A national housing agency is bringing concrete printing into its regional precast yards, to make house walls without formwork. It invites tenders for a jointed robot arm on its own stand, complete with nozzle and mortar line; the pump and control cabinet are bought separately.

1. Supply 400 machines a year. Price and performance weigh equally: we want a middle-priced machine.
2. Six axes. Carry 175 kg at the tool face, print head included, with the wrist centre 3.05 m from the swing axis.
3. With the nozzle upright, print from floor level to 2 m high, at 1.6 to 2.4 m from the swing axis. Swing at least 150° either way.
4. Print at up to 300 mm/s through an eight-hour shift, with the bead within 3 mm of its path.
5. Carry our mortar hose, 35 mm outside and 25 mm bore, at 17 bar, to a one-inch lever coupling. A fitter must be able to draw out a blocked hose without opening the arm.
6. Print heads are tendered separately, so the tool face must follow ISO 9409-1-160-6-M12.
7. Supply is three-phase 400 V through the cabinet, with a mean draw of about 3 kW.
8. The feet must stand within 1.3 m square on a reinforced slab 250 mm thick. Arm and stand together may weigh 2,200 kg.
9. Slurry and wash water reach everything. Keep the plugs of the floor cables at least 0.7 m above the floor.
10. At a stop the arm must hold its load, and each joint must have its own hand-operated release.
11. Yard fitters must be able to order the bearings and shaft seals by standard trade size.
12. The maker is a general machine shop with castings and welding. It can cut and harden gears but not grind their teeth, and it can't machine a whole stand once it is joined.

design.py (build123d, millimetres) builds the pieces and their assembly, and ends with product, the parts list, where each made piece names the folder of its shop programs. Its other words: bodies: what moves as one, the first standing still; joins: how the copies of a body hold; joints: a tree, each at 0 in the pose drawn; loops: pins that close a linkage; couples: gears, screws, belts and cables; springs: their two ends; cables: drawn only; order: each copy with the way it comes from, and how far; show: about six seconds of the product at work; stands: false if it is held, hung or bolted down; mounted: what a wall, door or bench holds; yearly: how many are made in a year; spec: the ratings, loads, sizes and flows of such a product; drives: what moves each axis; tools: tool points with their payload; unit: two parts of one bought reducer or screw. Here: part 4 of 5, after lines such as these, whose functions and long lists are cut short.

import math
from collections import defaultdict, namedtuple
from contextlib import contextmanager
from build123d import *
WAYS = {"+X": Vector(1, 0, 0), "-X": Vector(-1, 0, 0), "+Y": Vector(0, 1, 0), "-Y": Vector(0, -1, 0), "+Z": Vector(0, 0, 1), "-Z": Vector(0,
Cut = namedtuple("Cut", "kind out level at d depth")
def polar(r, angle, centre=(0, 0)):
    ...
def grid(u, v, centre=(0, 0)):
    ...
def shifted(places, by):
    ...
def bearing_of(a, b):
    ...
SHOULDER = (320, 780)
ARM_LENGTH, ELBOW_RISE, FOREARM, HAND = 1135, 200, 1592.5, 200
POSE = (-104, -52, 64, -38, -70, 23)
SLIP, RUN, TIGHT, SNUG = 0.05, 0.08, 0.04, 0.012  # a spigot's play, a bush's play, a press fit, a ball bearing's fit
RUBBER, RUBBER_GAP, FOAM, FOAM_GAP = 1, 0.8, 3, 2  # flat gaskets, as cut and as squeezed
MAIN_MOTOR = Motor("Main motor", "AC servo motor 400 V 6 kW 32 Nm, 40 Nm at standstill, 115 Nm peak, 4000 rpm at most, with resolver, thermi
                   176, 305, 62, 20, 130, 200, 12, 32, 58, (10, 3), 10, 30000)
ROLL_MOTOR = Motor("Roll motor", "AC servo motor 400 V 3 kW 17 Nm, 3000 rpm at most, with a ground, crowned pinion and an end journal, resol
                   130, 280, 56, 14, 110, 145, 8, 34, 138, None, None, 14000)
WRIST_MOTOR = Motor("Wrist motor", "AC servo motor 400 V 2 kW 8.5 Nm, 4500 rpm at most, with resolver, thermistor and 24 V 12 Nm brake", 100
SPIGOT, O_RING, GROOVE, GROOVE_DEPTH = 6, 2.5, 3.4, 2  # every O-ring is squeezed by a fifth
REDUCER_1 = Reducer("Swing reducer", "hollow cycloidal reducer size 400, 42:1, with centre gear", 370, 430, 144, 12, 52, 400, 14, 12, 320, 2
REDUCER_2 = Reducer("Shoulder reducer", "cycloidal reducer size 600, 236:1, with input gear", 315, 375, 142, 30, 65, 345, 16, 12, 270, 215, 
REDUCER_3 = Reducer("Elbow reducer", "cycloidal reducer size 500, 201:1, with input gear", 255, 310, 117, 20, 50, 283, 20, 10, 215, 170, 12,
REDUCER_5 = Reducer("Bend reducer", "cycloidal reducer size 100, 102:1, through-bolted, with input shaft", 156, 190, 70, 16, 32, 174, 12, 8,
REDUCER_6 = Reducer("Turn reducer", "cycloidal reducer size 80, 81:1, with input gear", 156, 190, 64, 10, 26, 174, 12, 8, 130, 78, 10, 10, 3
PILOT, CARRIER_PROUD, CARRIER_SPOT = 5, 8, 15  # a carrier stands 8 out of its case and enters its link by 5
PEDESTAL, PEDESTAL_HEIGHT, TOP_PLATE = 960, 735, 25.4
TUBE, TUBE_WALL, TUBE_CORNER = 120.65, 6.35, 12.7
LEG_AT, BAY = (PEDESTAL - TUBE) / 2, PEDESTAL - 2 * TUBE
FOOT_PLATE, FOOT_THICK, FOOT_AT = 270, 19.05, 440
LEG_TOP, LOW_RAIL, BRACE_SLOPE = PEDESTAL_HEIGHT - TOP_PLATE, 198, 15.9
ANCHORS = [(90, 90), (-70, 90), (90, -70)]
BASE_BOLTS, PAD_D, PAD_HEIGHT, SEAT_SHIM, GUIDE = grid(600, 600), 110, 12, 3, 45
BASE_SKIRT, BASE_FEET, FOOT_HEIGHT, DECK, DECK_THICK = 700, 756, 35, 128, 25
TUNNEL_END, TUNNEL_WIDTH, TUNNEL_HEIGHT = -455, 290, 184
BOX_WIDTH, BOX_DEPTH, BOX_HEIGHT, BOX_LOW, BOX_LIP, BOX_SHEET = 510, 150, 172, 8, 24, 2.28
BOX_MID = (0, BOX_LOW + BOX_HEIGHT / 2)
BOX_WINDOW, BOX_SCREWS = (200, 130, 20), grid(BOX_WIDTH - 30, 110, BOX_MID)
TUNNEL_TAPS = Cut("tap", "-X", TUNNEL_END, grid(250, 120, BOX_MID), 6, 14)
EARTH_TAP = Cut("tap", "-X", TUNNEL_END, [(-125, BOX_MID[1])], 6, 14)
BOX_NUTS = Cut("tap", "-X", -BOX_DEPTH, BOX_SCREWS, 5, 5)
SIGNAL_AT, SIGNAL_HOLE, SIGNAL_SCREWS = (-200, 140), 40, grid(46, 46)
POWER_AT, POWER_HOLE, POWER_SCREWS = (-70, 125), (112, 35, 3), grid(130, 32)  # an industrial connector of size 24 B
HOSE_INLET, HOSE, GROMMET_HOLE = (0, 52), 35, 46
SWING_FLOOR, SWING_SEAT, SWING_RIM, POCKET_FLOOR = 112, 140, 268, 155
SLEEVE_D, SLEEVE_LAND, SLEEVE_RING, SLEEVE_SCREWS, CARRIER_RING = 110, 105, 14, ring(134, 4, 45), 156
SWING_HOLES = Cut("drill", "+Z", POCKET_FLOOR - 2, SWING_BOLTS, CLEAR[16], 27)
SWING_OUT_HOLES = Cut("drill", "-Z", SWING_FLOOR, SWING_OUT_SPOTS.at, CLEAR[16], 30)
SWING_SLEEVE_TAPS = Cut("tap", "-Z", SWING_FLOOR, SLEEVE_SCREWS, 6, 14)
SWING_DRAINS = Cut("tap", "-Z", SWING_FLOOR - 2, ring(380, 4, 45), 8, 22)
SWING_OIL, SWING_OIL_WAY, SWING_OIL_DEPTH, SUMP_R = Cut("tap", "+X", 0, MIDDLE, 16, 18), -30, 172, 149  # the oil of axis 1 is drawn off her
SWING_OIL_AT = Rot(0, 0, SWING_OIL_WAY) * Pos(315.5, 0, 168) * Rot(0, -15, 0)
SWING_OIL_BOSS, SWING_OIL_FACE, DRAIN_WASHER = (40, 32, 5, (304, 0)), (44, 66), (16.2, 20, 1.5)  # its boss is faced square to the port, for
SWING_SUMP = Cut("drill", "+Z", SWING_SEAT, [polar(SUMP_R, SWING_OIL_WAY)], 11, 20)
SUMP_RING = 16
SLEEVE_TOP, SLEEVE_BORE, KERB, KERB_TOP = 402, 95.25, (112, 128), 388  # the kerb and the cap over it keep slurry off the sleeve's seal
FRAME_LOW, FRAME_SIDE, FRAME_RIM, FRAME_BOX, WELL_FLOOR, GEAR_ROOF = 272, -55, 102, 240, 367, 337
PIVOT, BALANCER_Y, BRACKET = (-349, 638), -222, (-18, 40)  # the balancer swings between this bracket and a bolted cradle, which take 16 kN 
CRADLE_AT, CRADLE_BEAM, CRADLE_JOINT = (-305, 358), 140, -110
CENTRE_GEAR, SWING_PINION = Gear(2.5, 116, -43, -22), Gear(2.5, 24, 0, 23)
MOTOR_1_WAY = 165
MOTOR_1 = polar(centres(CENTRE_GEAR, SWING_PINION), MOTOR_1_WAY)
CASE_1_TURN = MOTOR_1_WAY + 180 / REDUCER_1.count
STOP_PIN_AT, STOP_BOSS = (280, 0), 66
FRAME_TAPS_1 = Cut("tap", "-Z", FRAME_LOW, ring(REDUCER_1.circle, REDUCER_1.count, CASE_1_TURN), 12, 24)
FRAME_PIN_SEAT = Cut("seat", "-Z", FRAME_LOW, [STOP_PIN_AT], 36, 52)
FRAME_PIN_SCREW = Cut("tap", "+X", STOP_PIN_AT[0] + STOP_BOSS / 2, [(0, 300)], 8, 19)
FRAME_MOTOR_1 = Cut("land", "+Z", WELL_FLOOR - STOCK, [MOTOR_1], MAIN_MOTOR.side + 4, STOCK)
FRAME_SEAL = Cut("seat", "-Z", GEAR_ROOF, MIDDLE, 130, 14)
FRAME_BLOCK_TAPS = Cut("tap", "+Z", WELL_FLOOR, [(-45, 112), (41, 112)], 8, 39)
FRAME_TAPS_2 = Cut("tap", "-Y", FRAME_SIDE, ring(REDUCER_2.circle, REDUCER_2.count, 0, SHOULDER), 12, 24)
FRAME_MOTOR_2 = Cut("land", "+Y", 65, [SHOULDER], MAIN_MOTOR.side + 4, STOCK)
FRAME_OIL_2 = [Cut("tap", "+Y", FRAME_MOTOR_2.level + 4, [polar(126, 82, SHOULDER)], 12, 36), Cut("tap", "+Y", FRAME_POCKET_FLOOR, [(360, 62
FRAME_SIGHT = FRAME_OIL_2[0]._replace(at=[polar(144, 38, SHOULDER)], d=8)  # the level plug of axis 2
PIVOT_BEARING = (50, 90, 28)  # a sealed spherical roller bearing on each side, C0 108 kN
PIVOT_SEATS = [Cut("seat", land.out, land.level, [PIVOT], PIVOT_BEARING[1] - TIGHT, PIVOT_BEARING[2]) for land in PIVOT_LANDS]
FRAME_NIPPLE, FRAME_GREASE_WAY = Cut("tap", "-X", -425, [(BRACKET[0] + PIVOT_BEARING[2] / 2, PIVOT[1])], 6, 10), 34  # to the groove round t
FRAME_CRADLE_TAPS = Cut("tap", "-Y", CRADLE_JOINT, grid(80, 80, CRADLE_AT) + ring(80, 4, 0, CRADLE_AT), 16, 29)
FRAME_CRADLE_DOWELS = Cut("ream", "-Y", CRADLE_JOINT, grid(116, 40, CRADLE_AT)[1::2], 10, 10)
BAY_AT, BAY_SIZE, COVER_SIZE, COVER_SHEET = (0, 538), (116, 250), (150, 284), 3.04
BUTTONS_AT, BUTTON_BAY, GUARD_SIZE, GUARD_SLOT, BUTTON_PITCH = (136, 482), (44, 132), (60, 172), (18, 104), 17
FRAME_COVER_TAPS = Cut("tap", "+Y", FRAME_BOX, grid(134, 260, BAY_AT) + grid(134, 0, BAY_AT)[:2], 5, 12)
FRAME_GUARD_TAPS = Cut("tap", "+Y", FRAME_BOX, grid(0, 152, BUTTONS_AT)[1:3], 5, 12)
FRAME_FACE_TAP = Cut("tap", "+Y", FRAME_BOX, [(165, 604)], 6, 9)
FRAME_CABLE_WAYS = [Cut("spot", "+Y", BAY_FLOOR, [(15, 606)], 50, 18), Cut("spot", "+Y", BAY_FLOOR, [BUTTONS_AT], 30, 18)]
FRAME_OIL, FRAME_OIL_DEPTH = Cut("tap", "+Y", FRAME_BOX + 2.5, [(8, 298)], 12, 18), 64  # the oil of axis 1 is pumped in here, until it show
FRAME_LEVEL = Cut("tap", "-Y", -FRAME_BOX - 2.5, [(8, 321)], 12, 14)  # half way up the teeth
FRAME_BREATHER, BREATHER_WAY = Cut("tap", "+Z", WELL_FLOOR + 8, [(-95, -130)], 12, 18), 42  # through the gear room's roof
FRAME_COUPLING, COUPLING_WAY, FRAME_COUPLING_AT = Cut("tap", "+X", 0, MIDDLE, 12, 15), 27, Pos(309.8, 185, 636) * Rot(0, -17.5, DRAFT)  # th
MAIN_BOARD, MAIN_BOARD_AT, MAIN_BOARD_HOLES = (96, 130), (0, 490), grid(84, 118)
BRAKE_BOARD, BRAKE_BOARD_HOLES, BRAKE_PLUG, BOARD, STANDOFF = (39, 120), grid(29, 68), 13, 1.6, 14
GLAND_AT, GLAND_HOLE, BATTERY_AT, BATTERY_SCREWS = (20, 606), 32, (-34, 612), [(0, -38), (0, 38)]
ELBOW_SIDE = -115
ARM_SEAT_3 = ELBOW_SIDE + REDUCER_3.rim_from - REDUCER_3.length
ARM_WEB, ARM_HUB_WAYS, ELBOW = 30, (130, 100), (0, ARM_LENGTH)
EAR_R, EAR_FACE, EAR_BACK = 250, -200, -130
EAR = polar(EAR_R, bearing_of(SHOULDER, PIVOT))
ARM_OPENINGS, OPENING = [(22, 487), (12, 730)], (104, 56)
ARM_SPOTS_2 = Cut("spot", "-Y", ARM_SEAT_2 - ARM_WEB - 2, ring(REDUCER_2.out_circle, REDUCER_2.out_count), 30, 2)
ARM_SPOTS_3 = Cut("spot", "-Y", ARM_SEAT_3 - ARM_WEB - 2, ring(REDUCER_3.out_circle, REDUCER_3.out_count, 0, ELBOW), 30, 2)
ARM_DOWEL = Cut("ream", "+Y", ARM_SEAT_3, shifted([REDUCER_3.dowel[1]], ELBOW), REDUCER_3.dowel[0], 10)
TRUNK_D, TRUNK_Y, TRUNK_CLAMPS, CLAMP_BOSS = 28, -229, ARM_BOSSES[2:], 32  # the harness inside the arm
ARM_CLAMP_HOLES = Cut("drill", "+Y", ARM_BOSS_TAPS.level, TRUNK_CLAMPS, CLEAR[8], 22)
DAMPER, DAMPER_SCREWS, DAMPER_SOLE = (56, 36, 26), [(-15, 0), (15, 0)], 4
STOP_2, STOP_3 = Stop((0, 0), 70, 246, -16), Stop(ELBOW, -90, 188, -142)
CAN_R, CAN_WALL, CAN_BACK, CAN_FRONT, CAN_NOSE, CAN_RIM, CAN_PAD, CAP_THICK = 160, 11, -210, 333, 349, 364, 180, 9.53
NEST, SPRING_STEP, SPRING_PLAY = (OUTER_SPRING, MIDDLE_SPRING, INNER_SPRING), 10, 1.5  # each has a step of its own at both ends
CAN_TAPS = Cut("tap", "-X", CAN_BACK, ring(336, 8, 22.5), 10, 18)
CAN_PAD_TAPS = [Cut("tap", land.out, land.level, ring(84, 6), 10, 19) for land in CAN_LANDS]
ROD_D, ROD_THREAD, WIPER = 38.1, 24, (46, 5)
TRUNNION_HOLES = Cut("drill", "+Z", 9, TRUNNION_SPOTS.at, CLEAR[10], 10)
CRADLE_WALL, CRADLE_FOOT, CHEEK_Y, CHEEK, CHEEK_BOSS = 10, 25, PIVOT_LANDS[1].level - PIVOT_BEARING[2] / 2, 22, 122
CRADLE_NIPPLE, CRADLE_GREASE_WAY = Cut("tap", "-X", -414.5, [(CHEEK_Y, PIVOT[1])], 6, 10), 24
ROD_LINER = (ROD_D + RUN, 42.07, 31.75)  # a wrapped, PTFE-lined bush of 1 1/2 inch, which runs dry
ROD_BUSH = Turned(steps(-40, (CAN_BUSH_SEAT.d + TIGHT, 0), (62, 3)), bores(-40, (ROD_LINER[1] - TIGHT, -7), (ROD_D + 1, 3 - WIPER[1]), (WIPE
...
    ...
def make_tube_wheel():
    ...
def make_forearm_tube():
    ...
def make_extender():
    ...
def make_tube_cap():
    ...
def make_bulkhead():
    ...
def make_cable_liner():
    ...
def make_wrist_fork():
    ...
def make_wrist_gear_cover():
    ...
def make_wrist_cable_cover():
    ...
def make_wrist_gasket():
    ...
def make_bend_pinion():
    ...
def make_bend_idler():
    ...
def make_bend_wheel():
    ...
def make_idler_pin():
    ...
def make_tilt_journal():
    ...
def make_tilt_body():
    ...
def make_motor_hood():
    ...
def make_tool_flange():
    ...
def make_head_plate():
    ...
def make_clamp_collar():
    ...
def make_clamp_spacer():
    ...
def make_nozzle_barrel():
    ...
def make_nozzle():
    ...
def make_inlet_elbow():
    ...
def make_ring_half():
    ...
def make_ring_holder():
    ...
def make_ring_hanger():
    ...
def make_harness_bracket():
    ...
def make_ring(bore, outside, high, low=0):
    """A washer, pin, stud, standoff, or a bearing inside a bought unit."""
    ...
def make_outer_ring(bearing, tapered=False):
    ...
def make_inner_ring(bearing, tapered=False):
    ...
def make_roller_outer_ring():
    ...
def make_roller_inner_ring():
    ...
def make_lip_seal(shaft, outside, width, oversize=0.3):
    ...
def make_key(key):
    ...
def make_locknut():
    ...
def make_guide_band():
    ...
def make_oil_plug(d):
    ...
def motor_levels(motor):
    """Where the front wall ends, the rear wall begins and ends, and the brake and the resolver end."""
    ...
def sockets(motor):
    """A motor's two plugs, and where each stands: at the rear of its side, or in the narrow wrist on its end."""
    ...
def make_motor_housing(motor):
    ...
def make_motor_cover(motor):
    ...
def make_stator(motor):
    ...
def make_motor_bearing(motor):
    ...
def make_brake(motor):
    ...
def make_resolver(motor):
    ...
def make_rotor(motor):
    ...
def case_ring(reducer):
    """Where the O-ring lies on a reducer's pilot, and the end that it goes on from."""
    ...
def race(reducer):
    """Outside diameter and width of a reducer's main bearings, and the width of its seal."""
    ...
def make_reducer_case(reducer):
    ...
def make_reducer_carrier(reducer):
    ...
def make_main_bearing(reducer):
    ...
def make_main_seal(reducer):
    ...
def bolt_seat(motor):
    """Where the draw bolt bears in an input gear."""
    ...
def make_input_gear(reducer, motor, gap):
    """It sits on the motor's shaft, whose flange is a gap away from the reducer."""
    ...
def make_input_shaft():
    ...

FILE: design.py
def make_centre_gear():
    with BuildPart() as part:
        raised(teeth(CENTRE_GEAR), "Z", CENTRE_GEAR.low, CENTRE_GEAR.high)
        sleeve(0, REDUCER_1.hollow - 0.1, CENTRE_GEAR.high, 60)
        sleeve(0, 116, CENTRE_GEAR.low, 60, Mode.SUBTRACT)
    return part.part


BASE = Pos(0, 0, PEDESTAL_HEIGHT + PAD_HEIGHT + SEAT_SHIM)
FRAME = BASE * Rot(0, 0, POSE[0])
ARM = FRAME * Pos(point("Y", 0, SHOULDER)) * Rot(0, POSE[1], 0)
HOUSING = ARM * Pos(0, 0, ARM_LENGTH) * Rot(0, POSE[2], 0)
FORE = HOUSING * Pos(0, 0, ELBOW_RISE) * Rot(POSE[3], 0, 0)
FORK = FORE * Pos(FOREARM, 0, 0)
TILT = FORK * Rot(0, POSE[4], 0)
TOOL = TILT * Pos(HAND, 0, 0) * Rot(POSE[5], 0, 0)
CAN = FRAME * Pos(point("Y", BALANCER_Y, PIVOT)) * Rot(0, -bearing_of(PIVOT, EAR_NOW), 0)
BOX = BASE * Pos(TUNNEL_END, 0, 0)
QUARTERS = [Rot(0, 0, 90 * k) for k in range(4)]

PLACES, BODIES, JOINS, ORDER = defaultdict(list), defaultdict(list), [], [[]]


def way_of(frame, way="+Z"):
    return [round(v, 6) for v in ((frame * Pos(WAYS[way] if way in WAYS else Vector(way).normalized())).position - frame.position)]


def spot_of(frame, place=(0, 0, 0)):
    return [round(v, 3) for v in (frame * Pos(place)).position]


def copy_of(name, body, place):
    PLACES[name].append(place)
    BODIES[body].append(f"{name}-{len(PLACES[name])}")
    return BODIES[body][-1]


def step(copies, way, travel):
    ORDER[-1].append({"put": copies, **({"from": way, "travel": travel} if ORDER[-1] else {})})
    return copies[0]


def put(name, body, place, way="+Z", travel=120, join=None, to=()):
    """Adds one copy, which comes in from a side of its own, and joins it to others."""
    copy = copy_of(name, body, place)
    JOINS.extend([copy, other, join] for other in to)
    return step([copy], way_of(place, way), travel)


def put_all(name, body, places, travel=60, join=None, to=()):
    copies = [copy_of(name, body, place) for place in places]
    JOINS.extend([copy, other, join] for copy in copies for other in to)
    step(copies, way_of(places[0]), travel)


def put_by(name, body, place, *moves):
    """Adds a copy that comes round a corner. Each move, from its place outward, is a frame and a shift in it."""
    ORDER[-1].append({"put": [copy_of(name, body, place)], "path": [[round(Vector(shift).length * v, 3) for v in way_of(frame, tuple(shift))] for frame, shift in moves]})


def put_round(name, body, place, how, join=None, to=()):
    """Adds a band that is laid round another piece."""
    copy = copy_of(name, body, place)
    JOINS.extend([copy, other, join] for other in to)
    ORDER[-1].append({"put": [copy], "in_place": how})


def screw_in(body, frame, holes, grip, length, d=None, travel=None):
    """Socket screws in a set of holes, with their heads a grip above its face."""
    heads = [frame * facing(holes.out, holes.level, place) * Pos(0, 0, grip) for place in holes.at]
    put_all(f"Screw M{d or holes.d}x{length}", body, heads, travel or length + 20)


def collar_screws(frame, holes, grip, length, past=(0, 0)):
    """Between the forearm's collars a screw comes in from the side, heading for the axis or a place beside it."""
    for place in holes.at:
        head = frame * facing(holes.out, holes.level, place) * Pos(0, 0, grip)
        ways = (way_of(head), length + 5), (way_of(frame, tuple(point(holes.out, 0, place) - point(holes.out, 0, past))), 200)
        ORDER[-1].append({"put": [copy_of(f"Screw M{holes.d}x{length}", "forearm", head)], "path": [[v * far for v in way] for way, far in ways]})


@contextmanager
def group(name, frame, way, travel):
    """What is built on the bench, and goes on as one."""
    ORDER.append([])
    yield
    built = ORDER.pop()
    ORDER[-1].append({"group": name, "steps": built})
    step(["@" + name], way_of(frame, way), travel)


def meshed(phase, gear, at, mate, mate_at):
    """The angle at which a mate's teeth fall into a gear's gaps."""
    way = bearing_of(at, mate_at)
    return way + 180 + (180 + (way - phase) * gear.teeth) / mate.teeth


def put_reducer(reducer, case, carrier, travel, more=()):
    """A reducer with its O-ring. case and carrier: each its body and its place."""
    (body, place), (_, width, seal), (ring_at, end) = case, race(reducer), case_ring(reducer)
    seal_at = reducer.length - CARRIER_PROUD - seal
    with group(reducer.name.lower(), place, "+Z" if end == "-Z" else "-Z", travel):
        step([copy_of(f"{reducer.name} case", *case), copy_of(f"{reducer.name} carrier", *carrier), copy_of(f"{reducer.name} seal", body, place * Pos(0, 0, seal_at)),
              *[copy_of(f"{reducer.name} bearing", body, place * Pos(0, 0, z)) for z in (0, seal_at - width)], *more], None, 0)
        put(f"O-ring {reducer.body}", body, place * Pos(0, 0, ring_at), end)


MOTORS, LEAD_ENDS, END_WASHERS = {}, defaultdict(list), {6: (6.4, 30, 2), 10: (10.5, 40, 3)}


def end_screw(d, body, face):
    """A washer and a screw that clamp a hub against its shaft's shoulder."""
    put(f"End washer M{d}", body, face)
    put(f"Screw M{d}x{2 * d}", body, face * Pos(0, 0, END_WASHERS[d][2]))


def put_motor(axis, motor, body, place, phase=0, gear=None, gear_at=Location()):
    """A motor with its O-ring and the gear on its shaft."""
    with group(f"motor {axis}", place, "+Z", 420):
        fixed = [copy_of(f"{motor.name} {part}", body, place) for part in ("housing", "stator", "brake", "resolver", "cover")]
        bearings = [copy_of(f"{motor.name} bearing", body, place * Pos(0, 0, z)) for z in (0, motor_levels(motor)[1])]
        rotor = copy_of(f"{motor.name} rotor", f"rotor {axis}", place * Rot(0, 0, phase))
        step([*fixed, *bearings, rotor], None, 0)
        put(f"O-ring {motor.spigot}", body, place * Pos(0, 0, -SPIGOT / 2), "-Z")
        if gear:
            put(gear, f"rotor {axis}", place * Rot(0, 0, phase) * gear_at, "-Z", 60, "press", [rotor])
            if gear.endswith("pinion"):
                end_screw(motor.end_screw, f"rotor {axis}", place * facing("-Z", -motor.reach))
            else:
                put(f"Screw M{motor.end_screw}x{25 if motor is MAIN_MOTOR else 16}", f"rotor {axis}", place * facing("-Z", bolt_seat(motor)), travel=200)
    MOTORS[axis] = (fixed[0], rotor, body, place)


def plug_in(axis, motor):
    *_, body, place = MOTORS[axis]
    for kind, socket in sockets(motor):
        put(kind.name, body, place * socket, travel=kind.socket)
        LEAD_ENDS[axis].append(place * socket * Pos(kind.reach, 0, kind.high))


def put_bearing(name, place, way, outer, inner, travel=120):
    """outer and inner: each ring's body, and the copy that it is pressed into or onto, unless it slides."""
    rings = [copy_of(f"{name} {kind} ring", body, place) for kind, (body, _) in (("outer", outer), ("inner", inner))]
    JOINS.extend([copy, seat, "press"] for copy, (_, seat) in zip(rings, (outer, inner)) if seat)
    step(rings, way_of(place, way), travel)


def put_sheet(name, nuts, gaskets=()):
    """A sheet of the connector housing, with its nuts pressed in from behind and its self-adhesive gaskets."""
    with group(name.lower(), BOX, "-X", 200):
        sheet = put(name, "base", BOX)
        put_all(f"Clinch nut M{nuts.d}", "base", [BOX * facing("+X", nuts.level + BOX_SHEET, place) for place in nuts.at], 30, "press", [sheet])
        for kind, place in gaskets:
            put(kind, "base", place, "+X" if kind == "Box gasket" else "+Z", 200, "glue", [sheet])


def plug(body, frame, holes):
    put_all(f"Blanking plug M{holes.d}", body, [frame * facing(holes.out, holes.level, place) for place in holes.at], 30)


def put_wrist_cover(kind, taps):
    put("Wrist gasket", "forearm", joint := FORK * facing(taps.out, taps.level))
    put(f"Wrist {kind} cover", "forearm", joint * Pos(0, 0, RUBBER_GAP))
    screw_in("forearm", FORK, taps, RUBBER_GAP + 13, 25)
    plug("forearm", joint * Pos(0, 0, RUBBER_GAP), WRIST_COVER_TAPS[kind])


# Socket screws are class 12.9. They and the rod's ends are set with threadlocker, and the connector housing

# ---------------------------------------------------------------- pedestal: MAG fillet welds in a jig
RAIL_LEVELS = (LOW_RAIL, LEG_TOP - TUBE / 2)
for k, turn in enumerate(QUARTERS):
    sides = [f"Leg-{k + 1}", f"Leg-{(k + 1) % 4 + 1}"]
    put("Leg", "base", turn * Pos(-LEG_AT, -LEG_AT, FOOT_THICK), (-1, -1, 0), 200)
    put("Foot plate", "base", turn * Rot(0, 0, 180) * Pos(FOOT_AT, FOOT_AT, 0), "+X", 300, "weld", sides[:1])
    put("Brace", "base", turn * Pos(0, -LEG_AT, sum(RAIL_LEVELS) / 2) * Rot(0, BRACE_SLOPE, 0), "-Y", 200, "weld", sides)
    for z in RAIL_LEVELS:
        put("Rail", "base", turn * Pos(0, -LEG_AT, z), "-Y", 200, "weld", sides)
put("Top plate", "base", Pos(0, 0, LEG_TOP), join="weld", to=[f"Leg-{k + 1}" for k in range(4)] + [f"Rail-{2 * k + 2}" for k in range(4)])
put_all("Seat pad", "base", [facing("+Z", PEDESTAL_HEIGHT, place) for place in BASE_BOLTS], join="weld", to=["Top plate-1"])
ANCHOR_PLACES = [turn * Pos(FOOT_AT + u, FOOT_AT + v, FOOT_THICK) for turn in QUARTERS for u, v in ANCHORS]
for name, z in (("Anchor stud", 70 - FOOT_THICK), ("Anchor washer", 0), ("Anchor nut", 4)):  # the studs are bonded 170 deep into the floor, and drawn only above it
    put_all(name, "base", [place * Pos(0, 0, z) for place in ANCHOR_PLACES], 90)
put_all("Guide sleeve", "base", [facing("+Z", PEDESTAL_HEIGHT, place) for place in BASE_BOLTS[:2]])
put_all("Seat shim", "base", [facing("+Z", PEDESTAL_HEIGHT + PAD_HEIGHT, place) for place in BASE_BOLTS])

# ---------------------------------------------------------------- base and axis 1
SWING_AT = FRAME_LOW + REDUCER_1.rim_from
with group("base and frame", BASE, "+Z", 200):
    put("Base", "base", BASE)
    put("Swing housing", "base", BASE)
    screw_in("base", BASE, SWING_HOLES, 0, 50, 16)
    put(f"O-ring {CARRIER_RING}", "base", BASE * Pos(0, 0, SWING_SEAT - GROOVE_DEPTH / 2))
    put(f"O-ring {SUMP_RING}", "base", BASE * facing("+Z", SWING_SEAT - GROOVE_DEPTH / 2, SWING_SUMP.at[0]))
    with group("turning frame", BASE, "+Z", 200):
        put("Frame", "frame", FRAME)
        put("Sleeve seal", "frame", FRAME * facing("-Z", GEAR_ROOF + FRAME_SEAL.depth), join="press", to=["Frame-1"])
        centre_gear = copy_of("Swing reducer centre gear", "centre gear", FRAME * facing("-Z", SWING_AT, turn=-MOTOR_1_WAY))
        put_reducer(REDUCER_1, ("frame", FRAME * facing("-Z", SWING_AT, turn=-CASE_1_TURN)), ("base", BASE * facing("-Z", SWING_AT)), 150, [centre_gear])
        screw_in("frame", FRAME, FRAME_TAPS_1, REDUCER_1.rim_to - REDUCER_1.rim_from, 60)
        put("Stop pin", "frame", FRAME * facing("+Z", FRAME_LOW, STOP_PIN_AT), "-Z")
        put("Stop pin screw", "frame", FRAME * facing("+X", STOP_PIN_AT[0] + (FRAME_PIN_SEAT.d - SLIP) / 2 + 16, FRAME_PIN_SCREW.at[0]))
    screw_in("base", BASE, SWING_OUT_HOLES, 0, 50, 16)
    plug("base", BASE, SWING_DRAINS)
    with group("cable sleeve", BASE, "-Z", 420):
        put("Cable sleeve", "base", BASE * Pos(0, 0, SWING_FLOOR))
        put(f"O-ring {SLEEVE_D}", "base", BASE * Pos(0, 0, SWING_FLOOR + SLEEVE_RING), travel=280)
    screw_in("base", BASE, SWING_SLEEVE_TAPS, 8, 20)
    put("Sleeve cap", "base", BASE * Pos(0, 0, SLEEVE_TOP), travel=400, join="press", to=["Cable sleeve-1"])
put_all("Base washer", "base", [BASE * facing("+Z", FOOT_HEIGHT - 2, place) for place in BASE_BOLTS])
put_all("Base bolt", "base", [BASE * facing("+Z", FOOT_HEIGHT + 2, place) for place in BASE_BOLTS], 120)
put_sheet("Connector housing", BOX_NUTS)
screw_in("base", BASE, TUNNEL_TAPS, BOX_SHEET, 12)
put("Earth terminal", "base", BASE * facing("-X", TUNNEL_END - BOX_SHEET, EARTH_TAP.at[0], 180))
screw_in("base", BASE, EARTH_TAP, BOX_SHEET + 1, 12)
put_sheet("Connector plate", PANEL_NUTS,
          [("Box gasket", BOX * facing(out, z, (-(BOX_DEPTH + 1) / 2, 0))) for out, z in (("+Z", PANEL_LOW + BOX_SHEET), ("-Z", PANEL_HIGH - BOX_SHEET))]
          + [("Lip gasket", BOX * facing("+X", PANEL + BOX_SHEET, (y, BOX_MID[1]))) for y, _ in BOX_SCREWS[:2]])
screw_in("base", BOX, BOX_NUTS, FOAM_GAP + BOX_SHEET, 14)
put("Socket", "base", BOX * facing("-X", PANEL, SIGNAL_AT))
put("Power socket", "base", BOX * facing("-X", PANEL, POWER_AT))
screw_in("base", BOX, PANEL_NUTS, 4, 10)
put("Hose grommet", "base", BOX * facing("-X", PANEL, HOSE_INLET), join="snap", to=["Connector plate-1"])
put_motor(1, MAIN_MOTOR, "frame", FRAME * facing("+Z", FRAME_MOTOR_1.level, MOTOR_1), meshed(MOTOR_1_WAY, CENTRE_GEAR, (0, 0), SWING_PINION, MOTOR_1),
          "Swing pinion", Pos(0, 0, -MAIN_MOTOR.reach))
screw_in("frame", FRAME, motor_cuts(FRAME_MOTOR_1, MAIN_MOTOR, 0)[1], MAIN_MOTOR.flange, 35)
plug_in(1, MAIN_MOTOR)
put("Drain washer", "base", BASE * SWING_OIL_AT * facing("+X", 0))
put("Drain coupling", "base", BASE * SWING_OIL_AT * facing("+X", DRAIN_WASHER[2]))
put("Oil plug", "frame", FRAME * facing("+Y", FRAME_OIL.level, FRAME_OIL.at[0]))
put_by("Oil plug", "frame", FRAME * FRAME_COUPLING_AT * facing("+X", 0), (FRAME * FRAME_COUPLING_AT, (13, 0, 0)), (FRAME, (0, 100, 0)))  # it sits under the shelf
put("Breather", "frame", FRAME * facing("+Z", FRAME_BREATHER.level, FRAME_BREATHER.at[0]))
plug("frame", FRAME, FRAME_LEVEL)

# ---------------------------------------------------------------- boards
BLOCK_AT, BLOCK, BLOCK_SCREWS, BATTERY = (-2, 112), (62, 56, 80), grid(86, 0)[:2], (36, 60, 22)
COVER_AT = FRAME_BOX + FOAM_GAP
LID = COVER_AT + COVER_SHEET
put("Splice box", "frame", FRAME * facing("+Z", WELL_FLOOR, BLOCK_AT), travel=420)
screw_in("frame", FRAME, FRAME_BLOCK_TAPS, 5, 25)
for name, way in zip(("Bay insert", "Button bay insert"), FRAME_CABLE_WAYS):
    put(name, "frame", FRAME * facing("+Y", way.level, way.at[0]), join="press", to=["Frame-1"])
for cover, seal, board, at, holes, out, taps in (("Board cover", "Cover gasket", "Measurement board", MAIN_BOARD_AT, MAIN_BOARD_HOLES, "-Y", FRAME_COVER_TAPS),
                                                 ("Button guard", "Guard gasket", "Brake board", BUTTONS_AT, BRAKE_BOARD_HOLES, "+Y", FRAME_GUARD_TAPS)):
    with group(board.lower(), FRAME, "+Y", 100):
        sheet = put(cover, "frame", FRAME * Pos(0, COVER_AT, 0))
        put(seal, "frame", FRAME * facing("-Y", COVER_AT), join="glue", to=[sheet])
        put_all("Standoff", "frame", [FRAME * facing("-Y", LID, place) for place in shifted(holes, at)], join="press", to=[sheet])
        if board == "Brake board":  # the buttons are pressed through it
            put("Button membrane", "frame", FRAME * facing("-Y", COVER_AT, at), join="glue", to=[sheet])
        put(board, "frame", FRAME * facing(out, LID - STANDOFF - BOARD * (out == "+Y"), at), "+Z" if out == "-Y" else "-Z")
        screw_in("frame", FRAME, Cut("tap", "-Y", LID - STANDOFF, shifted(holes, at), 3, 0), BOARD, 8)
        if board == "Measurement board":
            put("Battery pack", "frame", FRAME * facing("-Y", COVER_AT, BATTERY_AT))
            screw_in("frame", FRAME, Cut("tap", "+Y", LID, shifted(BATTERY_SCREWS, BATTERY_AT), 4, 0), 0, 10)
            put("Cable grommet", "frame", FRAME * facing("+Y", LID, GLAND_AT), join="snap", to=[sheet])
    screw_in("frame", FRAME, taps, LID - FRAME_BOX, 14)

# ---------------------------------------------------------------- axis 2 and its balancer
SHOULDER_AT, ELBOW_AT = FRAME_SIDE + REDUCER_2.rim_from, ELBOW_SIDE + REDUCER_3.rim_from
put_reducer(REDUCER_2, ("frame", FRAME * facing("-Y", SHOULDER_AT, SHOULDER)), ("lower arm", ARM * facing("-Y", SHOULDER_AT)), 250)
screw_in("frame", FRAME, FRAME_TAPS_2, REDUCER_2.rim_to - REDUCER_2.rim_from, 55)
with group("lower arm", ARM, "-Y", 300):
    put("Lower arm", "lower arm", ARM)
    for stop in (STOP_2, STOP_3):
        for taps in LUG_TAPS:
            put("Damper", "lower arm", ARM * lug_place(stop) * facing(taps.out, taps.level))
            screw_in("lower arm", ARM * lug_place(stop), taps, DAMPER_SOLE, 16)
    for place in TRUNK_CLAMPS:  # each goes in through the lower opening
        across = point("Y", 0, ARM_OPENINGS[0]) - point("Y", 0, place)
        put_by("Trunk clamp", "lower arm", ARM * facing("+Y", TRUNK_Y, place), (ARM, (0, -20, 0)), (ARM, across), (ARM, (0, 200, 0)))
    screw_in("lower arm", ARM, ARM_CLAMP_HOLES, 0, 30, 8)
    put("Diamond pin 10", "lower arm", ARM * facing("+Y", ARM_SEAT_3 - ARM_DOWEL.depth, ARM_DOWEL.at[0], -bearing_of(ELBOW, ARM_DOWEL.at[0])),
        join="press", to=["Lower arm-1"])  # the press's punch holds its lands square to the radius
screw_in("lower arm", ARM, ARM_SPOTS_2, -2, 50, 16)
put_motor(2, MAIN_MOTOR, "frame", FRAME * facing("+Y", FRAME_MOTOR_2.level, SHOULDER, 180), gear="Shoulder reducer input gear")
screw_in("frame", FRAME, motor_cuts(FRAME_MOTOR_2, MAIN_MOTOR, 0)[1], MAIN_MOTOR.flange, 35)
plug_in(2, MAIN_MOTOR)  # these two plugs take their crimped contacts once the leads are through the board cover
for holes in (*FRAME_OIL_2, FRAME_SIGHT, FRAME_FACE_TAP):
    plug("frame", FRAME, holes)
put("Grease nipple", "frame", FRAME * facing("-X", FRAME_NIPPLE.level, FRAME_NIPPLE.at[0]))
PIVOT_PLACES = [FRAME * facing(seat.out, seat.level, PIVOT) * Pos(0, 0, -seat.depth) for seat in PIVOT_SEATS]
put_bearing("Pivot bearing", PIVOT_PLACES[0], "+Z", ("frame", "Frame-1"), ("balancer", None))
for name, place in zip(("Dowel 10", "Diamond pin 10"), FRAME_CRADLE_DOWELS.at):
    put(name, "frame", FRAME * facing("-Y", CRADLE_JOINT + FRAME_CRADLE_DOWELS.depth, place, bearing_of(*FRAME_CRADLE_DOWELS.at)), join="press", to=["Frame-1"])
PIN_AT = ARM * facing("-Y", EAR_FACE, EAR)
put("Ear spacer", "lower arm", PIN_AT)
ROD_AT = CAN * facing("+X", ROD_REACH - EYE_LENGTH)
with group("balancer", FRAME, "-Y", 400):
    put("Balancer housing", "balancer", CAN)
    for taps in CAN_PAD_TAPS:
        put("Trunnion", "balancer", CAN * facing(taps.out, taps.level))
        screw_in("balancer", CAN, taps, TRUNNION_HOLES.level, 25)
    with group("rod bush", CAN, "+X", 120):
        put("Rod bush", "balancer", CAN * facing("+X", CAN_NOSE), join="press", to=["Balancer housing-1"])
        put("Rod liner", "balancer", CAN * facing("-X", CAN_NOSE + ROD_BUSH.bore[2][1]), join="press", to=["Rod bush-1"])
    put("Rod wiper", "balancer", CAN * facing("+X", CAN_NOSE + 3 - WIPER[1]), join="press", to=["Rod bush-1"])
    SPRINGS = [put(name, "balancer", CAN * facing("+X", SPRING_SEAT + k * SPRING_STEP), "-Z", 600) for k, name in enumerate(("Outer spring", "Middle spring", "Inner spring"))]
    with group("balancer rod", CAN, "-X", 720):  # a press squeezes the springs, and a split spacer under the eye holds them until the ear pin is in
        put("Balancer rod", "rod", ROD_AT)
        put("Spring plate", "rod", plate_at := CAN * facing("+X", SPRING_SEAT + 3 * SPRING_STEP), "-Z")
        put_round("Guide band", "rod", plate_at, "wound")
    put("Rod eye", "rod", CAN * facing("-Y", EYE_THICK / 2, (ROD_REACH, 0)), "+X")
    put_bearing("Eye bearing", CAN * facing("-Y", 0, (ROD_REACH, 0)), "+Z", ("rod", "Rod eye-1"), ("lower arm", None))
    put("Balancer cap", "balancer", CAN * facing("-X", CAN_BACK))
    screw_in("balancer", CAN, CAN_TAPS, CAP_THICK, 25)
with group("balancer cradle", FRAME, "-Y", 400):
    put("Balancer cradle", "frame", FRAME)
    put_bearing("Pivot bearing", PIVOT_PLACES[1], "+Z", ("frame", "Balancer cradle-1"), ("balancer", None))
    put("Grease nipple", "frame", FRAME * facing("-X", CRADLE_NIPPLE.level, CRADLE_NIPPLE.at[0]))
screw_in("frame", FRAME, FRAME_CRADLE_TAPS, CRADLE_FOOT, 50, travel=380)
put("Ear pin", "lower arm", PIN_AT, travel=200, join="press", to=["Lower arm-1"])
put_by("Screw M10x30", "lower arm", ARM * facing("+Y", EAR_BACK, EAR), (FRAME, (0, 32, 0)), (FRAME, (-140, 0, 0)), (FRAME, (0, 0, 900)))
put("Grease nipple", "lower arm", PIN_AT * Pos(0, 0, EAR_PIN_NIPPLE.level))

# ---------------------------------------------------------------- axes 3 and 4
LAY_PHASE = meshed(POSE[3], TUBE_WHEEL, ROLL, LAY_PINION, LAY)
LAY_AT, TUBE_AT = HOUSING * facing("+X", 0, LAY, LAY_PHASE), FORE * facing("+X", 0)
LAY_BEARINGS = [LAY_AT * facing("+Z", CASE_FLOOR), LAY_AT * facing("-Z", LAY_HUB_END)]
CLIP_AT = HOUSING * facing("-Y", HOUSING_CLIP_LAND.level, HOUSING_CLIP_LAND.at[0])

with group("upper arm", HOUSING, "+Y", 300):
    put("Elbow housing", "elbow", HOUSING)
    put_bearing("Front tube bearing", TUBE_AT * Pos(0, 0, FRONT_BEARING_AT), "+Z", ("elbow", "Elbow housing-1"), ("forearm", "Forearm tube-1"))  # cup and cone go in as one
    put("Front tube seal", "elbow", TUBE_AT * Pos(0, 0, HOUSING_FRONT_SEAT.level), join="press", to=["Elbow housing-1"])
    put("Forearm tube", "forearm", TUBE_AT, travel=640)
    put_bearing("Rear tube bearing", TUBE_AT * facing("-Z", REAR_BEARING_AT + REAR_BEARING[2]), "+Z", ("elbow", "Elbow housing-1"), ("forearm", "Forearm tube-1"), 220)
    put("Lay bearing outer ring", "elbow", LAY_BEARINGS[0], "-Z")
    put("Tube shim", "forearm", TUBE_AT * Pos(0, 0, HUB_END), "-Z", 200)
    put("Tube key", "forearm", TUBE_AT * Pos(WHEEL_SEAT / 2 - 0.6 * TUBE_KEY[1], 0, TUBE_KEY_AT), "+X", 20)
    put("Tube wheel", "forearm", TUBE_AT * Pos(0, 0, WHEEL_AT), "-Z", 200, "press", ["Forearm tube-1"])  # it goes on at 150 C
    put("Locknut", "forearm", TUBE_AT * Pos(0, 0, WHEEL_AT - LOCKNUT_WIDTH), "-Z")
    with group("layshaft", LAY_AT, "-Z", 200):
        put("Layshaft", "layshaft", LAY_AT)
        put("Lay key", "layshaft", LAY_AT * Pos(LAY_SEAT / 2 - 0.6 * LAY_KEY[1], 0, LAY_KEY_AT), "+X", 20)
        put("Lay wheel", "layshaft", LAY_AT * Pos(0, 0, LAY_WHEEL_AT), "-Z", 60, "press", ["Layshaft-1"])
        for place in LAY_BEARINGS:  # the bearings come apart: their inner rings are pressed on at the bench, and slide into the rollers
            put("Lay bearing inner ring", "layshaft", place, "+Z", 40, "press", ["Layshaft-1"])
    put("Lay bearing outer ring", "elbow", LAY_BEARINGS[1])
    put_all("Dowel 8", "elbow", [HOUSING * facing("-X", CASE_BACK + 10, place) for place in CASE_DOWELS], join="press", to=["Elbow housing-1"])
    put("Gear gasket", "elbow", HOUSING * facing("+X", CASE_BACK - RUBBER), "-Z")
    with group("gear cover", HOUSING, "-X", 120):
        put("Gear cover", "elbow", cover_at := HOUSING * Pos(CASE_BACK - RUBBER_GAP, 0, 0))
        put("Rear tube seal", "elbow", cover_at * facing("-X", -1, ROLL), "-Z", join="press", to=["Gear cover-1"])
        put("Pinion bearing", "elbow", cover_at * facing("-X", COVER_BEARINGS_AT, MOTOR_4), "-Z", join="press", to=["Gear cover-1"])
        plug("elbow", cover_at, GEAR_COVER_OIL)
    screw_in("elbow", HOUSING, HOUSING_COVER_TAPS, RUBBER_GAP + GEAR_COVER - GEAR_COVER_SPOTS.depth, 30)
    with group("tube cap", HOUSING, "-X", 60):
        put("Tube cap", "elbow", CAP_AT := cover_at * facing("-X", -COVER_PAD, ROLL))
        put(f"O-ring {CAP_RING}", "elbow", CAP_AT * Pos(0, 0, GROOVE_DEPTH / 2), "-Z")
    screw_in("elbow", cover_at, GEAR_COVER_CAP_TAPS, CAP_FLANGE, 20)
    plug("elbow", HOUSING, HOUSING_OIL._replace(level=CASE_FRONT - 5))
    for place, taps in CASE_TAPS:
        plug("elbow", HOUSING * place, taps)
    put_reducer(REDUCER_3, ("elbow", HOUSING * facing("-Y", ELBOW_AT)), ("lower arm", ARM * facing("-Y", ELBOW_AT, ELBOW)), 150)
    screw_in("elbow", HOUSING, HOUSING_TAPS_3, REDUCER_3.rim_to - REDUCER_3.rim_from, 45)
    plug("elbow", HOUSING, HOUSING_LEVEL._replace(level=HOUSING_MOTOR_3.level))
    put("Lead clamp", "elbow", HOUSING * LEAD_TAP_AT * facing("+Z", CASE_R, LEAD_TAP.at[0]))
    screw_in("elbow", HOUSING * LEAD_TAP_AT, LEAD_TAP, LEAD_CLAMP[1], 30)
    put("Lead tie", "elbow", HOUSING * BUNDLE_AT * facing("+Z", BUNDLE_HOLE.level, BUNDLE_HOLE.at[0]), travel=40, join="press", to=["Elbow housing-1"])
    put("Harness bracket", "elbow", CLIP_AT)
    screw_in("elbow", HOUSING, HOUSING_CLIP_TAPS, HOLDER, 16)
    put("Harness breakout", "elbow", CLIP_AT * Pos(0, BREAKOUT_HIGH, 0), join="snap", to=["Harness bracket-1"])
screw_in("lower arm", ARM, ARM_SPOTS_3, -2, 50, 16)
put_motor(3, MAIN_MOTOR, "elbow", HOUSING * facing("+Y", HOUSING_MOTOR_3.level, turn=180), gear="Elbow reducer input gear")
screw_in("elbow", HOUSING, motor_cuts(HOUSING_MOTOR_3, MAIN_MOTOR, 0)[1], MAIN_MOTOR.flange, 35)
put("Oil plug", "elbow", HOUSING * facing("+Y", HOUSING_DRAIN.level, HOUSING_DRAIN.at[0]))
put_motor(4, ROLL_MOTOR, "elbow", HOUSING * facing("+X", HOUSING_MOTOR_4.level, MOTOR_4, -90), meshed(LAY_PHASE, LAY_WHEEL, LAY, ROLL_PINION, MOTOR_4) + 90)
screw_in("elbow", HOUSING, motor_cuts(HOUSING_MOTOR_4, ROLL_MOTOR, 0)[1], ROLL_MOTOR.flange, 25)
plug_in(3, MAIN_MOTOR)
plug_in(4, ROLL_MOTOR)
EXTENDER_AT = TUBE_AT * Pos(0, 0, TUBE_END)
put("Diamond pin 8", "forearm", EXTENDER_AT * facing("+Z", -10, FOREARM_DOWEL[0], 90), join="press", to=["Forearm tube-1"])
put("Extender", "forearm", EXTENDER_AT)
collar_screws(TUBE_AT, TUBE_TAPS, COLLAR, 55)
with group("cable liner", TUBE_AT, "+Z", BULKHEAD_AT - LINER_BACK + 40):
    put("Bulkhead", "forearm", bulkhead_at := TUBE_AT * Pos(0, 0, BULKHEAD_AT), join="press", to=["Extender-1"])
    put("Cable liner", "forearm", TUBE_AT, "-Z", 60, "press", ["Bulkhead-1"])
# The leads are drawn through with their plugs on, one after the other, and the two entries are closed round them.
put("Cable entry", "elbow", CAP_AT * Pos(0, 0, CAP_HIGH + ENTRY[2]) * Rot(180, 0, 0), "-Z")
screw_in("elbow", CAP_AT, TUBE_CAP_TAPS, ENTRY[2], 25)
put("Cable entry", "forearm", bulkhead_at * Pos(0, 0, ENTRY_WALL))
screw_in("forearm", bulkhead_at, BULKHEAD_TAPS, ENTRY[2], 25)

# ---------------------------------------------------------------- axes 5 and 6
BEND_AT, TURN_AT = FORK_LAND_5.level - REDUCER_5.rim_to, TILT_FRONT - REDUCER_6.rim_from
FLANGE_AT = TOOL * facing("+X", 0)
with group("wrist", FORK, "+X", 100):
    put("Wrist fork", "forearm", FORK)
    put("Diamond pin 8", "forearm", FORK * facing("-X", FORK_BACK + 10, FOREARM_DOWEL[0], 90), join="press", to=["Wrist fork-1"])
    for holes in (FORK_PAD_TAPS, *FORK_OIL):
        plug("forearm", FORK, holes)
    with group("tilt body", FORK, "+X", 400):
        put("Tilt body", "tilt", TILT)
        put("Diamond pin 8", "tilt", TILT * facing("-Y", TILT_DOWEL.level + TILT_DOWEL.depth, TILT_DOWEL.at[0]), join="press", to=["Tilt body-1"])
        for port in TILT_OIL:
            plug("tilt", TILT * TILT_OIL_AT, port)
        put_motor(6, WRIST_MOTOR, "tilt", TILT * facing("-X", TILT_MOTOR_LAND.level), gear="Turn reducer input gear")
        screw_in("tilt", TILT, TILT_MOTOR_HOLES, 0, 25, 6)
        put_reducer(REDUCER_6, ("tilt", TILT * facing("+X", TURN_AT)), ("head", TOOL * facing("+X", TURN_AT - HAND)), 100)
        screw_in("tilt", TILT, TILT_TAPS_6, REDUCER_6.rim_to - REDUCER_6.rim_from, 30)
        with group("tool flange", FLANGE_AT, "+Z", 120):
            put("Tool flange", "head", FLANGE_AT)
            put("Diamond pin 8", "head", FLANGE_AT * facing("-Z", FLANGE_SEAT + FLANGE_CLOCK.depth, FLANGE_CLOCK.at[0]), join="press", to=["Tool flange-1"])
        screw_in("head", FLANGE_AT, FLANGE_HOLES, 0, 30, 10)
        put_bearing("Tilt bearing", TILT * facing("+Y", TILT_LEFT - TILT_BEARING.depth), "+Z", ("tilt", "Tilt body-1"), ("forearm", None))
    input_shaft = copy_of("Bend reducer input shaft", "bend wheel", FORK * facing("+Y", BEND_AT))
    put_reducer(REDUCER_5, ("forearm", FORK * facing("+Y", BEND_AT)), ("tilt", TILT * facing("+Y", BEND_AT)), 120, [input_shaft])
    screw_in("forearm", FORK, FORK_TAPS_5, REDUCER_5.rim_to - REDUCER_5.rim_from, 30)
    screw_in("tilt", TILT, TILT_TAPS_5, REDUCER_5.length - CARRIER_SPOT, 70)
    put("Tilt journal", "forearm", FORK * facing("+Y", FORK_JOURNAL_LAND.level))
    screw_in("forearm", FORK, FORK_JOURNAL_TAPS, 8, 20)
    put("Bend wheel", "bend wheel", FORK * facing("-Y", GEARS_AT), join="press", to=[input_shaft])
    end_screw(WRIST_MOTOR.end_screw, "bend wheel", FORK * facing("-Y", GEARS_AT - BEND_WHEEL.high))
collar_screws(FORK, FORK_TAPS._replace(at=FOREARM_BOLTS[2:]), COLLAR, 55)
# Motor 5 goes in after the leads have been drawn through its pocket, and those of motor 6 on through the journal.
train = [(0, BEND_WHEEL, (0, 0))]
for at in IDLERS:
    train.append((meshed(*train[-1], BEND_IDLER, at), BEND_IDLER, at))
put_motor(5, WRIST_MOTOR, "forearm", FORK * facing("+Y", FORK_MOTOR_LAND.level, MOTOR_5, 180), 180 - meshed(*train[-1], BEND_PINION, MOTOR_5),
          "Bend pinion", Pos(0, 0, -WRIST_MOTOR.reach))
screw_in("forearm", FORK, FORK_MOTOR_HOLES, 0, 20, 6)
for k, (phase, _, at) in enumerate(train[1:], 1):
    put("Idler pin", "forearm", FORK * facing("-Y", FORK_IDLER_SEATS.level, at))
    screw_in("forearm", FORK, FORK_IDLER_TAPS[k - 1], IDLER_FLANGE[1], 20)
    with group(f"idler {k}", FORK, "-Y", 80):
        idler = put("Bend idler", f"idler {k}", idler_at := FORK * facing("-Y", GEARS_AT, at, phase))
        put_bearing("Bearing 6205", FORK * facing("-Y", GEARS_AT - 5, at), "+Z", (f"idler {k}", idler), ("forearm", None))
        put_all("Keeper washer", f"idler {k}", [idler_at * facing("+Z", IDLER_TAPS.level, place) for place in IDLER_TAPS.at])
        screw_in(f"idler {k}", idler_at, IDLER_TAPS, 1.2, 8)
    end_screw(IDLER_PIN_TAP.d, "forearm", FORK * facing("-Y", GEARS_AT - BEND_IDLER.high, at))
put_wrist_cover("gear", FORK_COVER_TAPS[0])
plug_in(5, WRIST_MOTOR)
plug_in(6, WRIST_MOTOR)
put("Wrist lead clamp", "forearm", FORK * facing("+Y", CABLE_FLOOR, FORK_LEAD_TAP.at[0]))
screw_in("forearm", FORK, FORK_LEAD_TAP, LEAD_CLAMP[1], 30)
put_round("Lead strap", "tilt", MOTORS[6][3] * Pos(0, 0, WRIST_MOTOR.length - WRIST_MOTOR.cover / 2), "tied", "tie", ["Wrist motor cover-1"])
put("Motor hood", "tilt", TILT * facing("-X", TILT_BACK), travel=200)
screw_in("tilt", TILT, TILT_COVER_TAPS, HOOD_FLANGE - HOOD_SPOTS.depth, 20)
put_wrist_cover("cable", FORK_COVER_TAPS[1])

# ---------------------------------------------------------------- hose rings
RING_LEVELS = [TUBE_END - COLLAR - HOLDER, TUBE_END + EXTENDER - COLLAR - HOLDER]
HOLDERS = [("Ring holder", FORE * facing("+X", x, polar(RING_R, RING_WAY), RING_WAY), "+X") for x in RING_LEVELS]
for k, (name, place, way) in enumerate(HOLDERS + [("Ring hanger", HOUSING * facing("-Y", HOUSING_RING_LAND.level + HOLDER, ELBOW_RING), "-Z")], 1):
    with group(f"hose ring {k}", place, way, 100):
        put(name, body := "forearm" if name == "Ring holder" else "elbow", place)
        for half in (place * Pos(0, 0, HOLDER) * Rot(0, 0, 45), place * Rot(180, 0, 45)):
            put("Ring half", body, half)
            screw_in(body, half, RING_HOLES, 0, 10, 4)
for x, length in zip(RING_LEVELS, (20, 60)):
    collar_screws(FORE, Cut("tap", "-X", x, FOREARM_BOLTS[:2], 10, 0), 0, length, polar(80, RING_WAY))
screw_in("elbow", HOUSING, HOUSING_RING_TAPS, HOLDER, 16)

# ---------------------------------------------------------------- print head: the elbow is TIG welded to barrel and coupling
PIPE_FRAME, COUPLING_AT = TOOL * Pos(PIPE_AT, 0, 0), TOOL * facing("+X", PIPE_END, (0, PIPE_HIGH))
put("Diamond pin 10", "head", FLANGE_AT * facing("+Z", -10, FLANGE_DOWEL.at[0]), join="press", to=["Tool flange-1"])
put("Head plate", "head", FLANGE_AT)
screw_in("head", FLANGE_AT, HEAD_HOLES, 0, 35, 12)
CLAMP_SCREWS = HEAD_TAPS._replace(at=[(side * HEAD_ROWS / 2, z) for z in CLAMPS for side in (1, -1)])
put_all("Clamp spacer", "head", [FLANGE_AT * facing("+Z", HEAD_THICK, place) for place in CLAMP_SCREWS.at])
with group("nozzle pipe", TOOL, "+X", 100):
    put("Nozzle barrel", "head", PIPE_FRAME)
    for z, way in zip(CLAMPS, ("+Z", "-Z")):
        put("Clamp collar", "head", PIPE_FRAME * facing("+Z", z - CLAMP_WIDTH / 2, turn=90), way, 60, "clamp", ["Nozzle barrel-1"])
    put("Inlet elbow", "head", PIPE_FRAME, join="weld", to=["Nozzle barrel-1"])
    put("Coupling adapter", "head", COUPLING_AT, join="weld", to=["Inlet elbow-1"])
    put("Nozzle gasket", "head", PIPE_FRAME * Pos(0, 0, NOZZLE_END - 0.5), "-Z")  # squeezed from 8 to 7
    put("Nozzle", "head", PIPE_FRAME, "-Z")
screw_in("head", FLANGE_AT, CLAMP_SCREWS, SPACER_HIGH + CLAMP_EAR, 75)
put("Hose coupler", "head", COUPLING_AT, join="clamp", to=["Coupling adapter-1"])
put("Hose ferrule", "head", COUPLING_AT)


def copies(name, piece):
    return [place * piece for place in PLACES[name]]


if __name__ == "__main__":
    assembly = Compound(children=[
        *copies("Leg", make_leg()),  # Leg
        *copies("Rail", make_rail()),  # Rail
        *copies("Brace", make_brace()),  # Brace
        *copies("Top plate", make_top_plate()),  # Top plate
        *copies("Foot plate", make_foot_plate()),  # Foot plate
        *copies("Seat pad", make_seat_pad()),  # Seat pad
        *copies("Base", make_base()),  # Base
        *copies("Swing housing", make_swing_housing()),  # Swing housing
        *copies("Frame", make_frame()),  # Frame
        *copies("Lower arm", make_lower_arm()),  # Lower arm
        *copies("Balancer housing", make_balancer_housing()),  # Balancer housing
        *copies("Elbow housing", make_elbow_housing()),  # Elbow housing
        *copies("Forearm tube", make_forearm_tube()),  # Forearm tube
        *copies("Extender", make_extender()),  # Extender
        *copies("Wrist fork", make_wrist_fork()),  # Wrist fork
        *copies("Tilt body", make_tilt_body()),  # Tilt body
        *copies("Gear cover", make_gear_cover()),  # Gear cover
        *copies("Wrist gear cover", make_wrist_gear_cover()),  # Wrist gear cover
        *copies("Wrist cable cover", make_wrist_cable_cover()),  # Wrist cable cover
        *copies("Motor hood", make_motor_hood()),  # Motor hood
        *copies("Balancer cap", make_balancer_cap()),  # Balancer cap
        *copies("Harness bracket", make_harness_bracket()),  # Harness bracket
        *copies("Connector housing", make_connector_housing()),  # Connector housing
        *copies("Connector plate", make_connector_plate()),  # Connector plate
        *copies("Ring holder", make_ring_holder()),  # Ring holder
        *copies("Ring hanger", make_ring_hanger()),  # Ring hanger
        *copies("Balancer cradle", make_balancer_cradle()),  # Balancer cradle
        *copies("Rod eye", make_rod_eye()),  # Rod eye
        *copies("Stop pin", make_stop_pin()),  # Stop pin
        *copies("Sleeve cap", make_sleeve_cap()),  # Sleeve cap
        *copies("Guide sleeve", make_guide_sleeve()),  # Guide sleeve
        *copies("Cable sleeve", make_cable_sleeve()),  # Cable sleeve
        *copies("Spring plate", make_spring_plate()),  # Spring plate
        *copies("Idler pin", make_idler_pin()),  # Idler pin
        *copies("Tilt journal", make_tilt_journal()),  # Tilt journal
        *copies("Trunnion", make_trunnion()),  # Trunnion
        *copies("Ear pin", make_ear_pin()),  # Ear pin
        *copies("Balancer rod", make_balancer_rod()),  # Balancer rod
        *copies("Tool flange", make_tool_flange()),  # Tool flange
        *copies("Swing pinion", make_swing_pinion()),  # Swing pinion
        *copies("Layshaft", make_layshaft()),  # Layshaft
        *copies("Lay wheel", make_lay_wheel()),  # Lay wheel
        *copies("Tube wheel", make_tube_wheel()),  # Tube wheel
        *copies("Bend pinion", make_bend_pinion()),  # Bend pinion
        *copies("Bend idler", make_bend_idler()),  # Bend idler
        *copies("Bend wheel", make_bend_wheel()),  # Bend wheel
        *copies("Rod bush", make_rod_bush()),  # Rod bush
        *copies("Ear spacer", make_ear_spacer()),  # Ear spacer
        *copies("Outer spring", make_outer_spring()),  # Outer spring
        *copies("Middle spring", make_middle_spring()),  # Middle spring
        *copies("Inner spring", make_inner_spring()),  # Inner spring
        *copies("Board cover", make_board_cover()),  # Board cover
        *copies("Button guard", make_button_guard()),  # Button guard
        *copies("Clamp collar", make_clamp_collar()),  # Clamp collar
        *copies("Clamp spacer", make_clamp_spacer()),  # Clamp spacer
        *copies("Nozzle barrel", make_nozzle_barrel()),  # Nozzle barrel
        *copies("Nozzle", make_nozzle()),  # Nozzle
        *copies("Inlet elbow", make_inlet_elbow()),  # Inlet elbow
        *copies("Head plate", make_head_plate()),  # Head plate
        *copies("Ring half", make_ring_half()),  # Ring half
        *copies("Tube cap", make_tube_cap()),  # Tube cap
        *copies("Bulkhead", make_bulkhead()),  # Bulkhead
        *copies("Cable liner", make_cable_liner()),  # Cable liner
        *copies("Box gasket", make_box_gasket()),  # Box gasket
        *copies("Lip gasket", make_lip_gasket()),  # Lip gasket
        *copies("Cover gasket", make_cover_gasket()),  # Cover gasket
        *copies("Guard gasket", make_guard_gasket()),  # Guard gasket
        *copies("Button membrane", make_button_membrane()),  # Button membrane
        *copies("Gear gasket", make_gear_gasket()),  # Gear gasket
        *copies("Wrist gasket", make_wrist_gasket()),  # Wrist gasket
        *copies("Measurement board", make_measurement_board()),  # Measurement board
        *copies("Brake board", make_brake_board()),  # Brake board
        *copies("Main motor housing", make_motor_housing(MAIN_MOTOR)),  # Main motor housing
        *copies("Main motor cover", make_motor_cover(MAIN_MOTOR)),  # Main motor cover
        *copies("Main motor stator", make_stator(MAIN_MOTOR)),  # Main motor stator

        *copies("Main motor rotor", make_rotor(MAIN_MOTOR)),  # Main motor rotor
        *copies("Main motor bearing", make_motor_bearing(MAIN_MOTOR)),  # Main motor bearing
        *copies("Main motor brake", make_brake(MAIN_MOTOR)),  # Main motor brake
        *copies("Main motor resolver", make_resolver(MAIN_MOTOR)),  # Main motor resolver
        *copies("Roll motor housing", make_motor_housing(ROLL_MOTOR)),  # Roll motor housing
        *copies("Roll motor cover", make_motor_cover(ROLL_MOTOR)),  # Roll motor cover
        *copies("Roll motor stator", make_stator(ROLL_MOTOR)),  # Roll motor stator
        *copies("Roll motor rotor", make_rotor(ROLL_MOTOR)),  # Roll motor rotor
        *copies("Roll motor bearing", make_motor_bearing(ROLL_MOTOR)),  # Roll motor bearing
        *copies("Roll motor brake", make_brake(ROLL_MOTOR)),  # Roll motor brake
        *copies("Roll motor resolver", make_resolver(ROLL_MOTOR)),  # Roll motor resolver
        *copies("Wrist motor housing", make_motor_housing(WRIST_MOTOR)),  # Wrist motor housing
        *copies("Wrist motor cover", make_motor_cover(WRIST_MOTOR)),  # Wrist motor cover
        *copies("Wrist motor stator", make_stator(WRIST_MOTOR)),  # Wrist motor stator
        *copies("Wrist motor rotor", make_rotor(WRIST_MOTOR)),  # Wrist motor rotor
        *copies("Wrist motor bearing", make_motor_bearing(WRIST_MOTOR)),  # Wrist motor bearing
        *copies("Wrist motor brake", make_brake(WRIST_MOTOR)),  # Wrist motor brake
        *copies("Wrist motor resolver", make_resolver(WRIST_MOTOR)),  # Wrist motor resolver
        *copies("Swing reducer case", make_reducer_case(REDUCER_1)),  # Swing reducer case
        *copies("Swing reducer carrier", make_reducer_carrier(REDUCER_1)),  # Swing reducer carrier
        *copies("Swing reducer bearing", make_main_bearing(REDUCER_1)),  # Swing reducer bearing
        *copies("Swing reducer seal", make_main_seal(REDUCER_1)),  # Swing reducer seal
        *copies("Shoulder reducer case", make_reducer_case(REDUCER_2)),  # Shoulder reducer case
        *copies("Shoulder reducer carrier", make_reducer_carrier(REDUCER_2)),  # Shoulder reducer carrier
        *copies("Shoulder reducer bearing", make_main_bearing(REDUCER_2)),  # Shoulder reducer bearing
        *copies("Shoulder reducer seal", make_main_seal(REDUCER_2)),  # Shoulder reducer seal
        *copies("Elbow reducer case", make_reducer_case(REDUCER_3)),  # Elbow reducer case
        *copies("Elbow reducer carrier", make_reducer_carrier(REDUCER_3)),  # Elbow reducer carrier
        *copies("Elbow reducer bearing", make_main_bearing(REDUCER_3)),  # Elbow reducer bearing
        *copies("Elbow reducer seal", make_main_seal(REDUCER_3)),  # Elbow reducer seal
        *copies("Bend reducer case", make_reducer_case(REDUCER_5)),  # Bend reducer case
        *copies("Bend reducer carrier", make_reducer_carrier(REDUCER_5)),  # Bend reducer carrier
        *copies("Bend reducer bearing", make_main_bearing(REDUCER_5)),  # Bend reducer bearing
        *copies("Bend reducer seal", make_main_seal(REDUCER_5)),  # Bend reducer seal
        *copies("Turn reducer case", make_reducer_case(REDUCER_6)),  # Turn reducer case
        *copies("Turn reducer carrier", make_reducer_carrier(REDUCER_6)),  # Turn reducer carrier
        *copies("Turn reducer bearing", make_main_bearing(REDUCER_6)),  # Turn reducer bearing
        *copies("Turn reducer seal", make_main_seal(REDUCER_6)),  # Turn reducer seal
        *copies("Swing reducer centre gear", make_centre_gear()),  # Swing reducer centre gear
        *copies("Shoulder reducer input gear", make_input_gear(REDUCER_2, MAIN_MOTOR, FRAME_MOTOR_2.level - SHOULDER_AT)),  # Shoulder reducer input gear
        *copies("Elbow reducer input gear", make_input_gear(REDUCER_3, MAIN_MOTOR, HOUSING_MOTOR_3.level - ELBOW_AT)),  # Elbow reducer input gear
        *copies("Bend reducer input shaft", make_input_shaft()),  # Bend reducer input shaft
        *copies("Turn reducer input gear", make_input_gear(REDUCER_6, WRIST_MOTOR, TURN_AT - TILT_MOTOR_LAND.level)),  # Turn reducer input gear
        *copies("Front tube bearing outer ring", make_outer_ring(FRONT_BEARING, tapered=True)),  # Front tube bearing outer ring
        *copies("Front tube bearing inner ring", make_inner_ring(FRONT_BEARING, tapered=True)),  # Front tube bearing inner ring
        *copies("Rear tube bearing outer ring", make_outer_ring(REAR_BEARING, tapered=True)),  # Rear tube bearing outer ring
        *copies("Rear tube bearing inner ring", make_inner_ring(REAR_BEARING, tapered=True)),  # Rear tube bearing inner ring
        *copies("Pivot bearing outer ring", make_outer_ring(PIVOT_BEARING)),  # Pivot bearing outer ring
        *copies("Pivot bearing inner ring", make_inner_ring(PIVOT_BEARING)),  # Pivot bearing inner ring
        *copies("Eye bearing outer ring", make_ring(50.1, EYE_BEARING[1], EYE_RINGS[1] / 2, -EYE_RINGS[1] / 2)),  # Eye bearing outer ring
        *copies("Eye bearing inner ring", make_ring(EYE_BEARING[0], 50, EYE_RINGS[0] / 2, -EYE_RINGS[0] / 2)),  # Eye bearing inner ring
        *copies("Rod liner", make_ring(*ROD_LINER)),  # Rod liner
        *copies("Guide band", make_guide_band()),  # Guide band
        *copies("Seat shim", make_ring(GUIDE + 1, PAD_D - 2, SEAT_SHIM)),  # Seat shim
        *copies("Tube shim", make_ring(REAR_BEARING[0] + 0.2, 158, TUBE_SHIM)),  # Tube shim
        *copies("Rod wiper", make_ring(ROD_D - 0.4, WIPER[0] + 0.2, WIPER[1])),  # Rod wiper
        *copies("Tilt bearing outer ring", make_outer_ring((70, 100, 16))),  # Tilt bearing outer ring
        *copies("Tilt bearing inner ring", make_inner_ring((70, 100, 16))),  # Tilt bearing inner ring
        *copies("Bearing 6205 outer ring", make_outer_ring((25, 52, 15))),  # Bearing 6205 outer ring
        *copies("Bearing 6205 inner ring", make_inner_ring((25, 52, 15))),  # Bearing 6205 inner ring
        *copies("Lay bearing outer ring", make_roller_outer_ring()),  # Lay bearing outer ring
        *copies("Lay bearing inner ring", make_roller_inner_ring()),  # Lay bearing inner ring
        *copies("Pinion bearing", make_ring(PINION_BEARING[0] + 2 * SNUG, *PINION_BEARING[1:])),  # Pinion bearing
        *copies("Sleeve seal", make_lip_seal(SLEEVE_LAND, 130, 12)),  # Sleeve seal
        *copies("Front tube seal", make_lip_seal(180, 225, 15)),  # Front tube seal
        *copies("Rear tube seal", make_lip_seal(100, 125, 12)),  # Rear tube seal
        *copies("Tube key", make_key(TUBE_KEY)),  # Tube key
        *copies("Lay key", make_key(LAY_KEY)),  # Lay key
        *copies("Locknut", make_locknut()),  # Locknut
        *copies("Oil plug", make_oil_plug(12)),  # Oil plug
        *copies("Drain coupling", make_oil_plug(SWING_OIL.d)),  # Drain coupling
        *copies("Drain washer", make_ring(*DRAIN_WASHER)),  # Drain washer
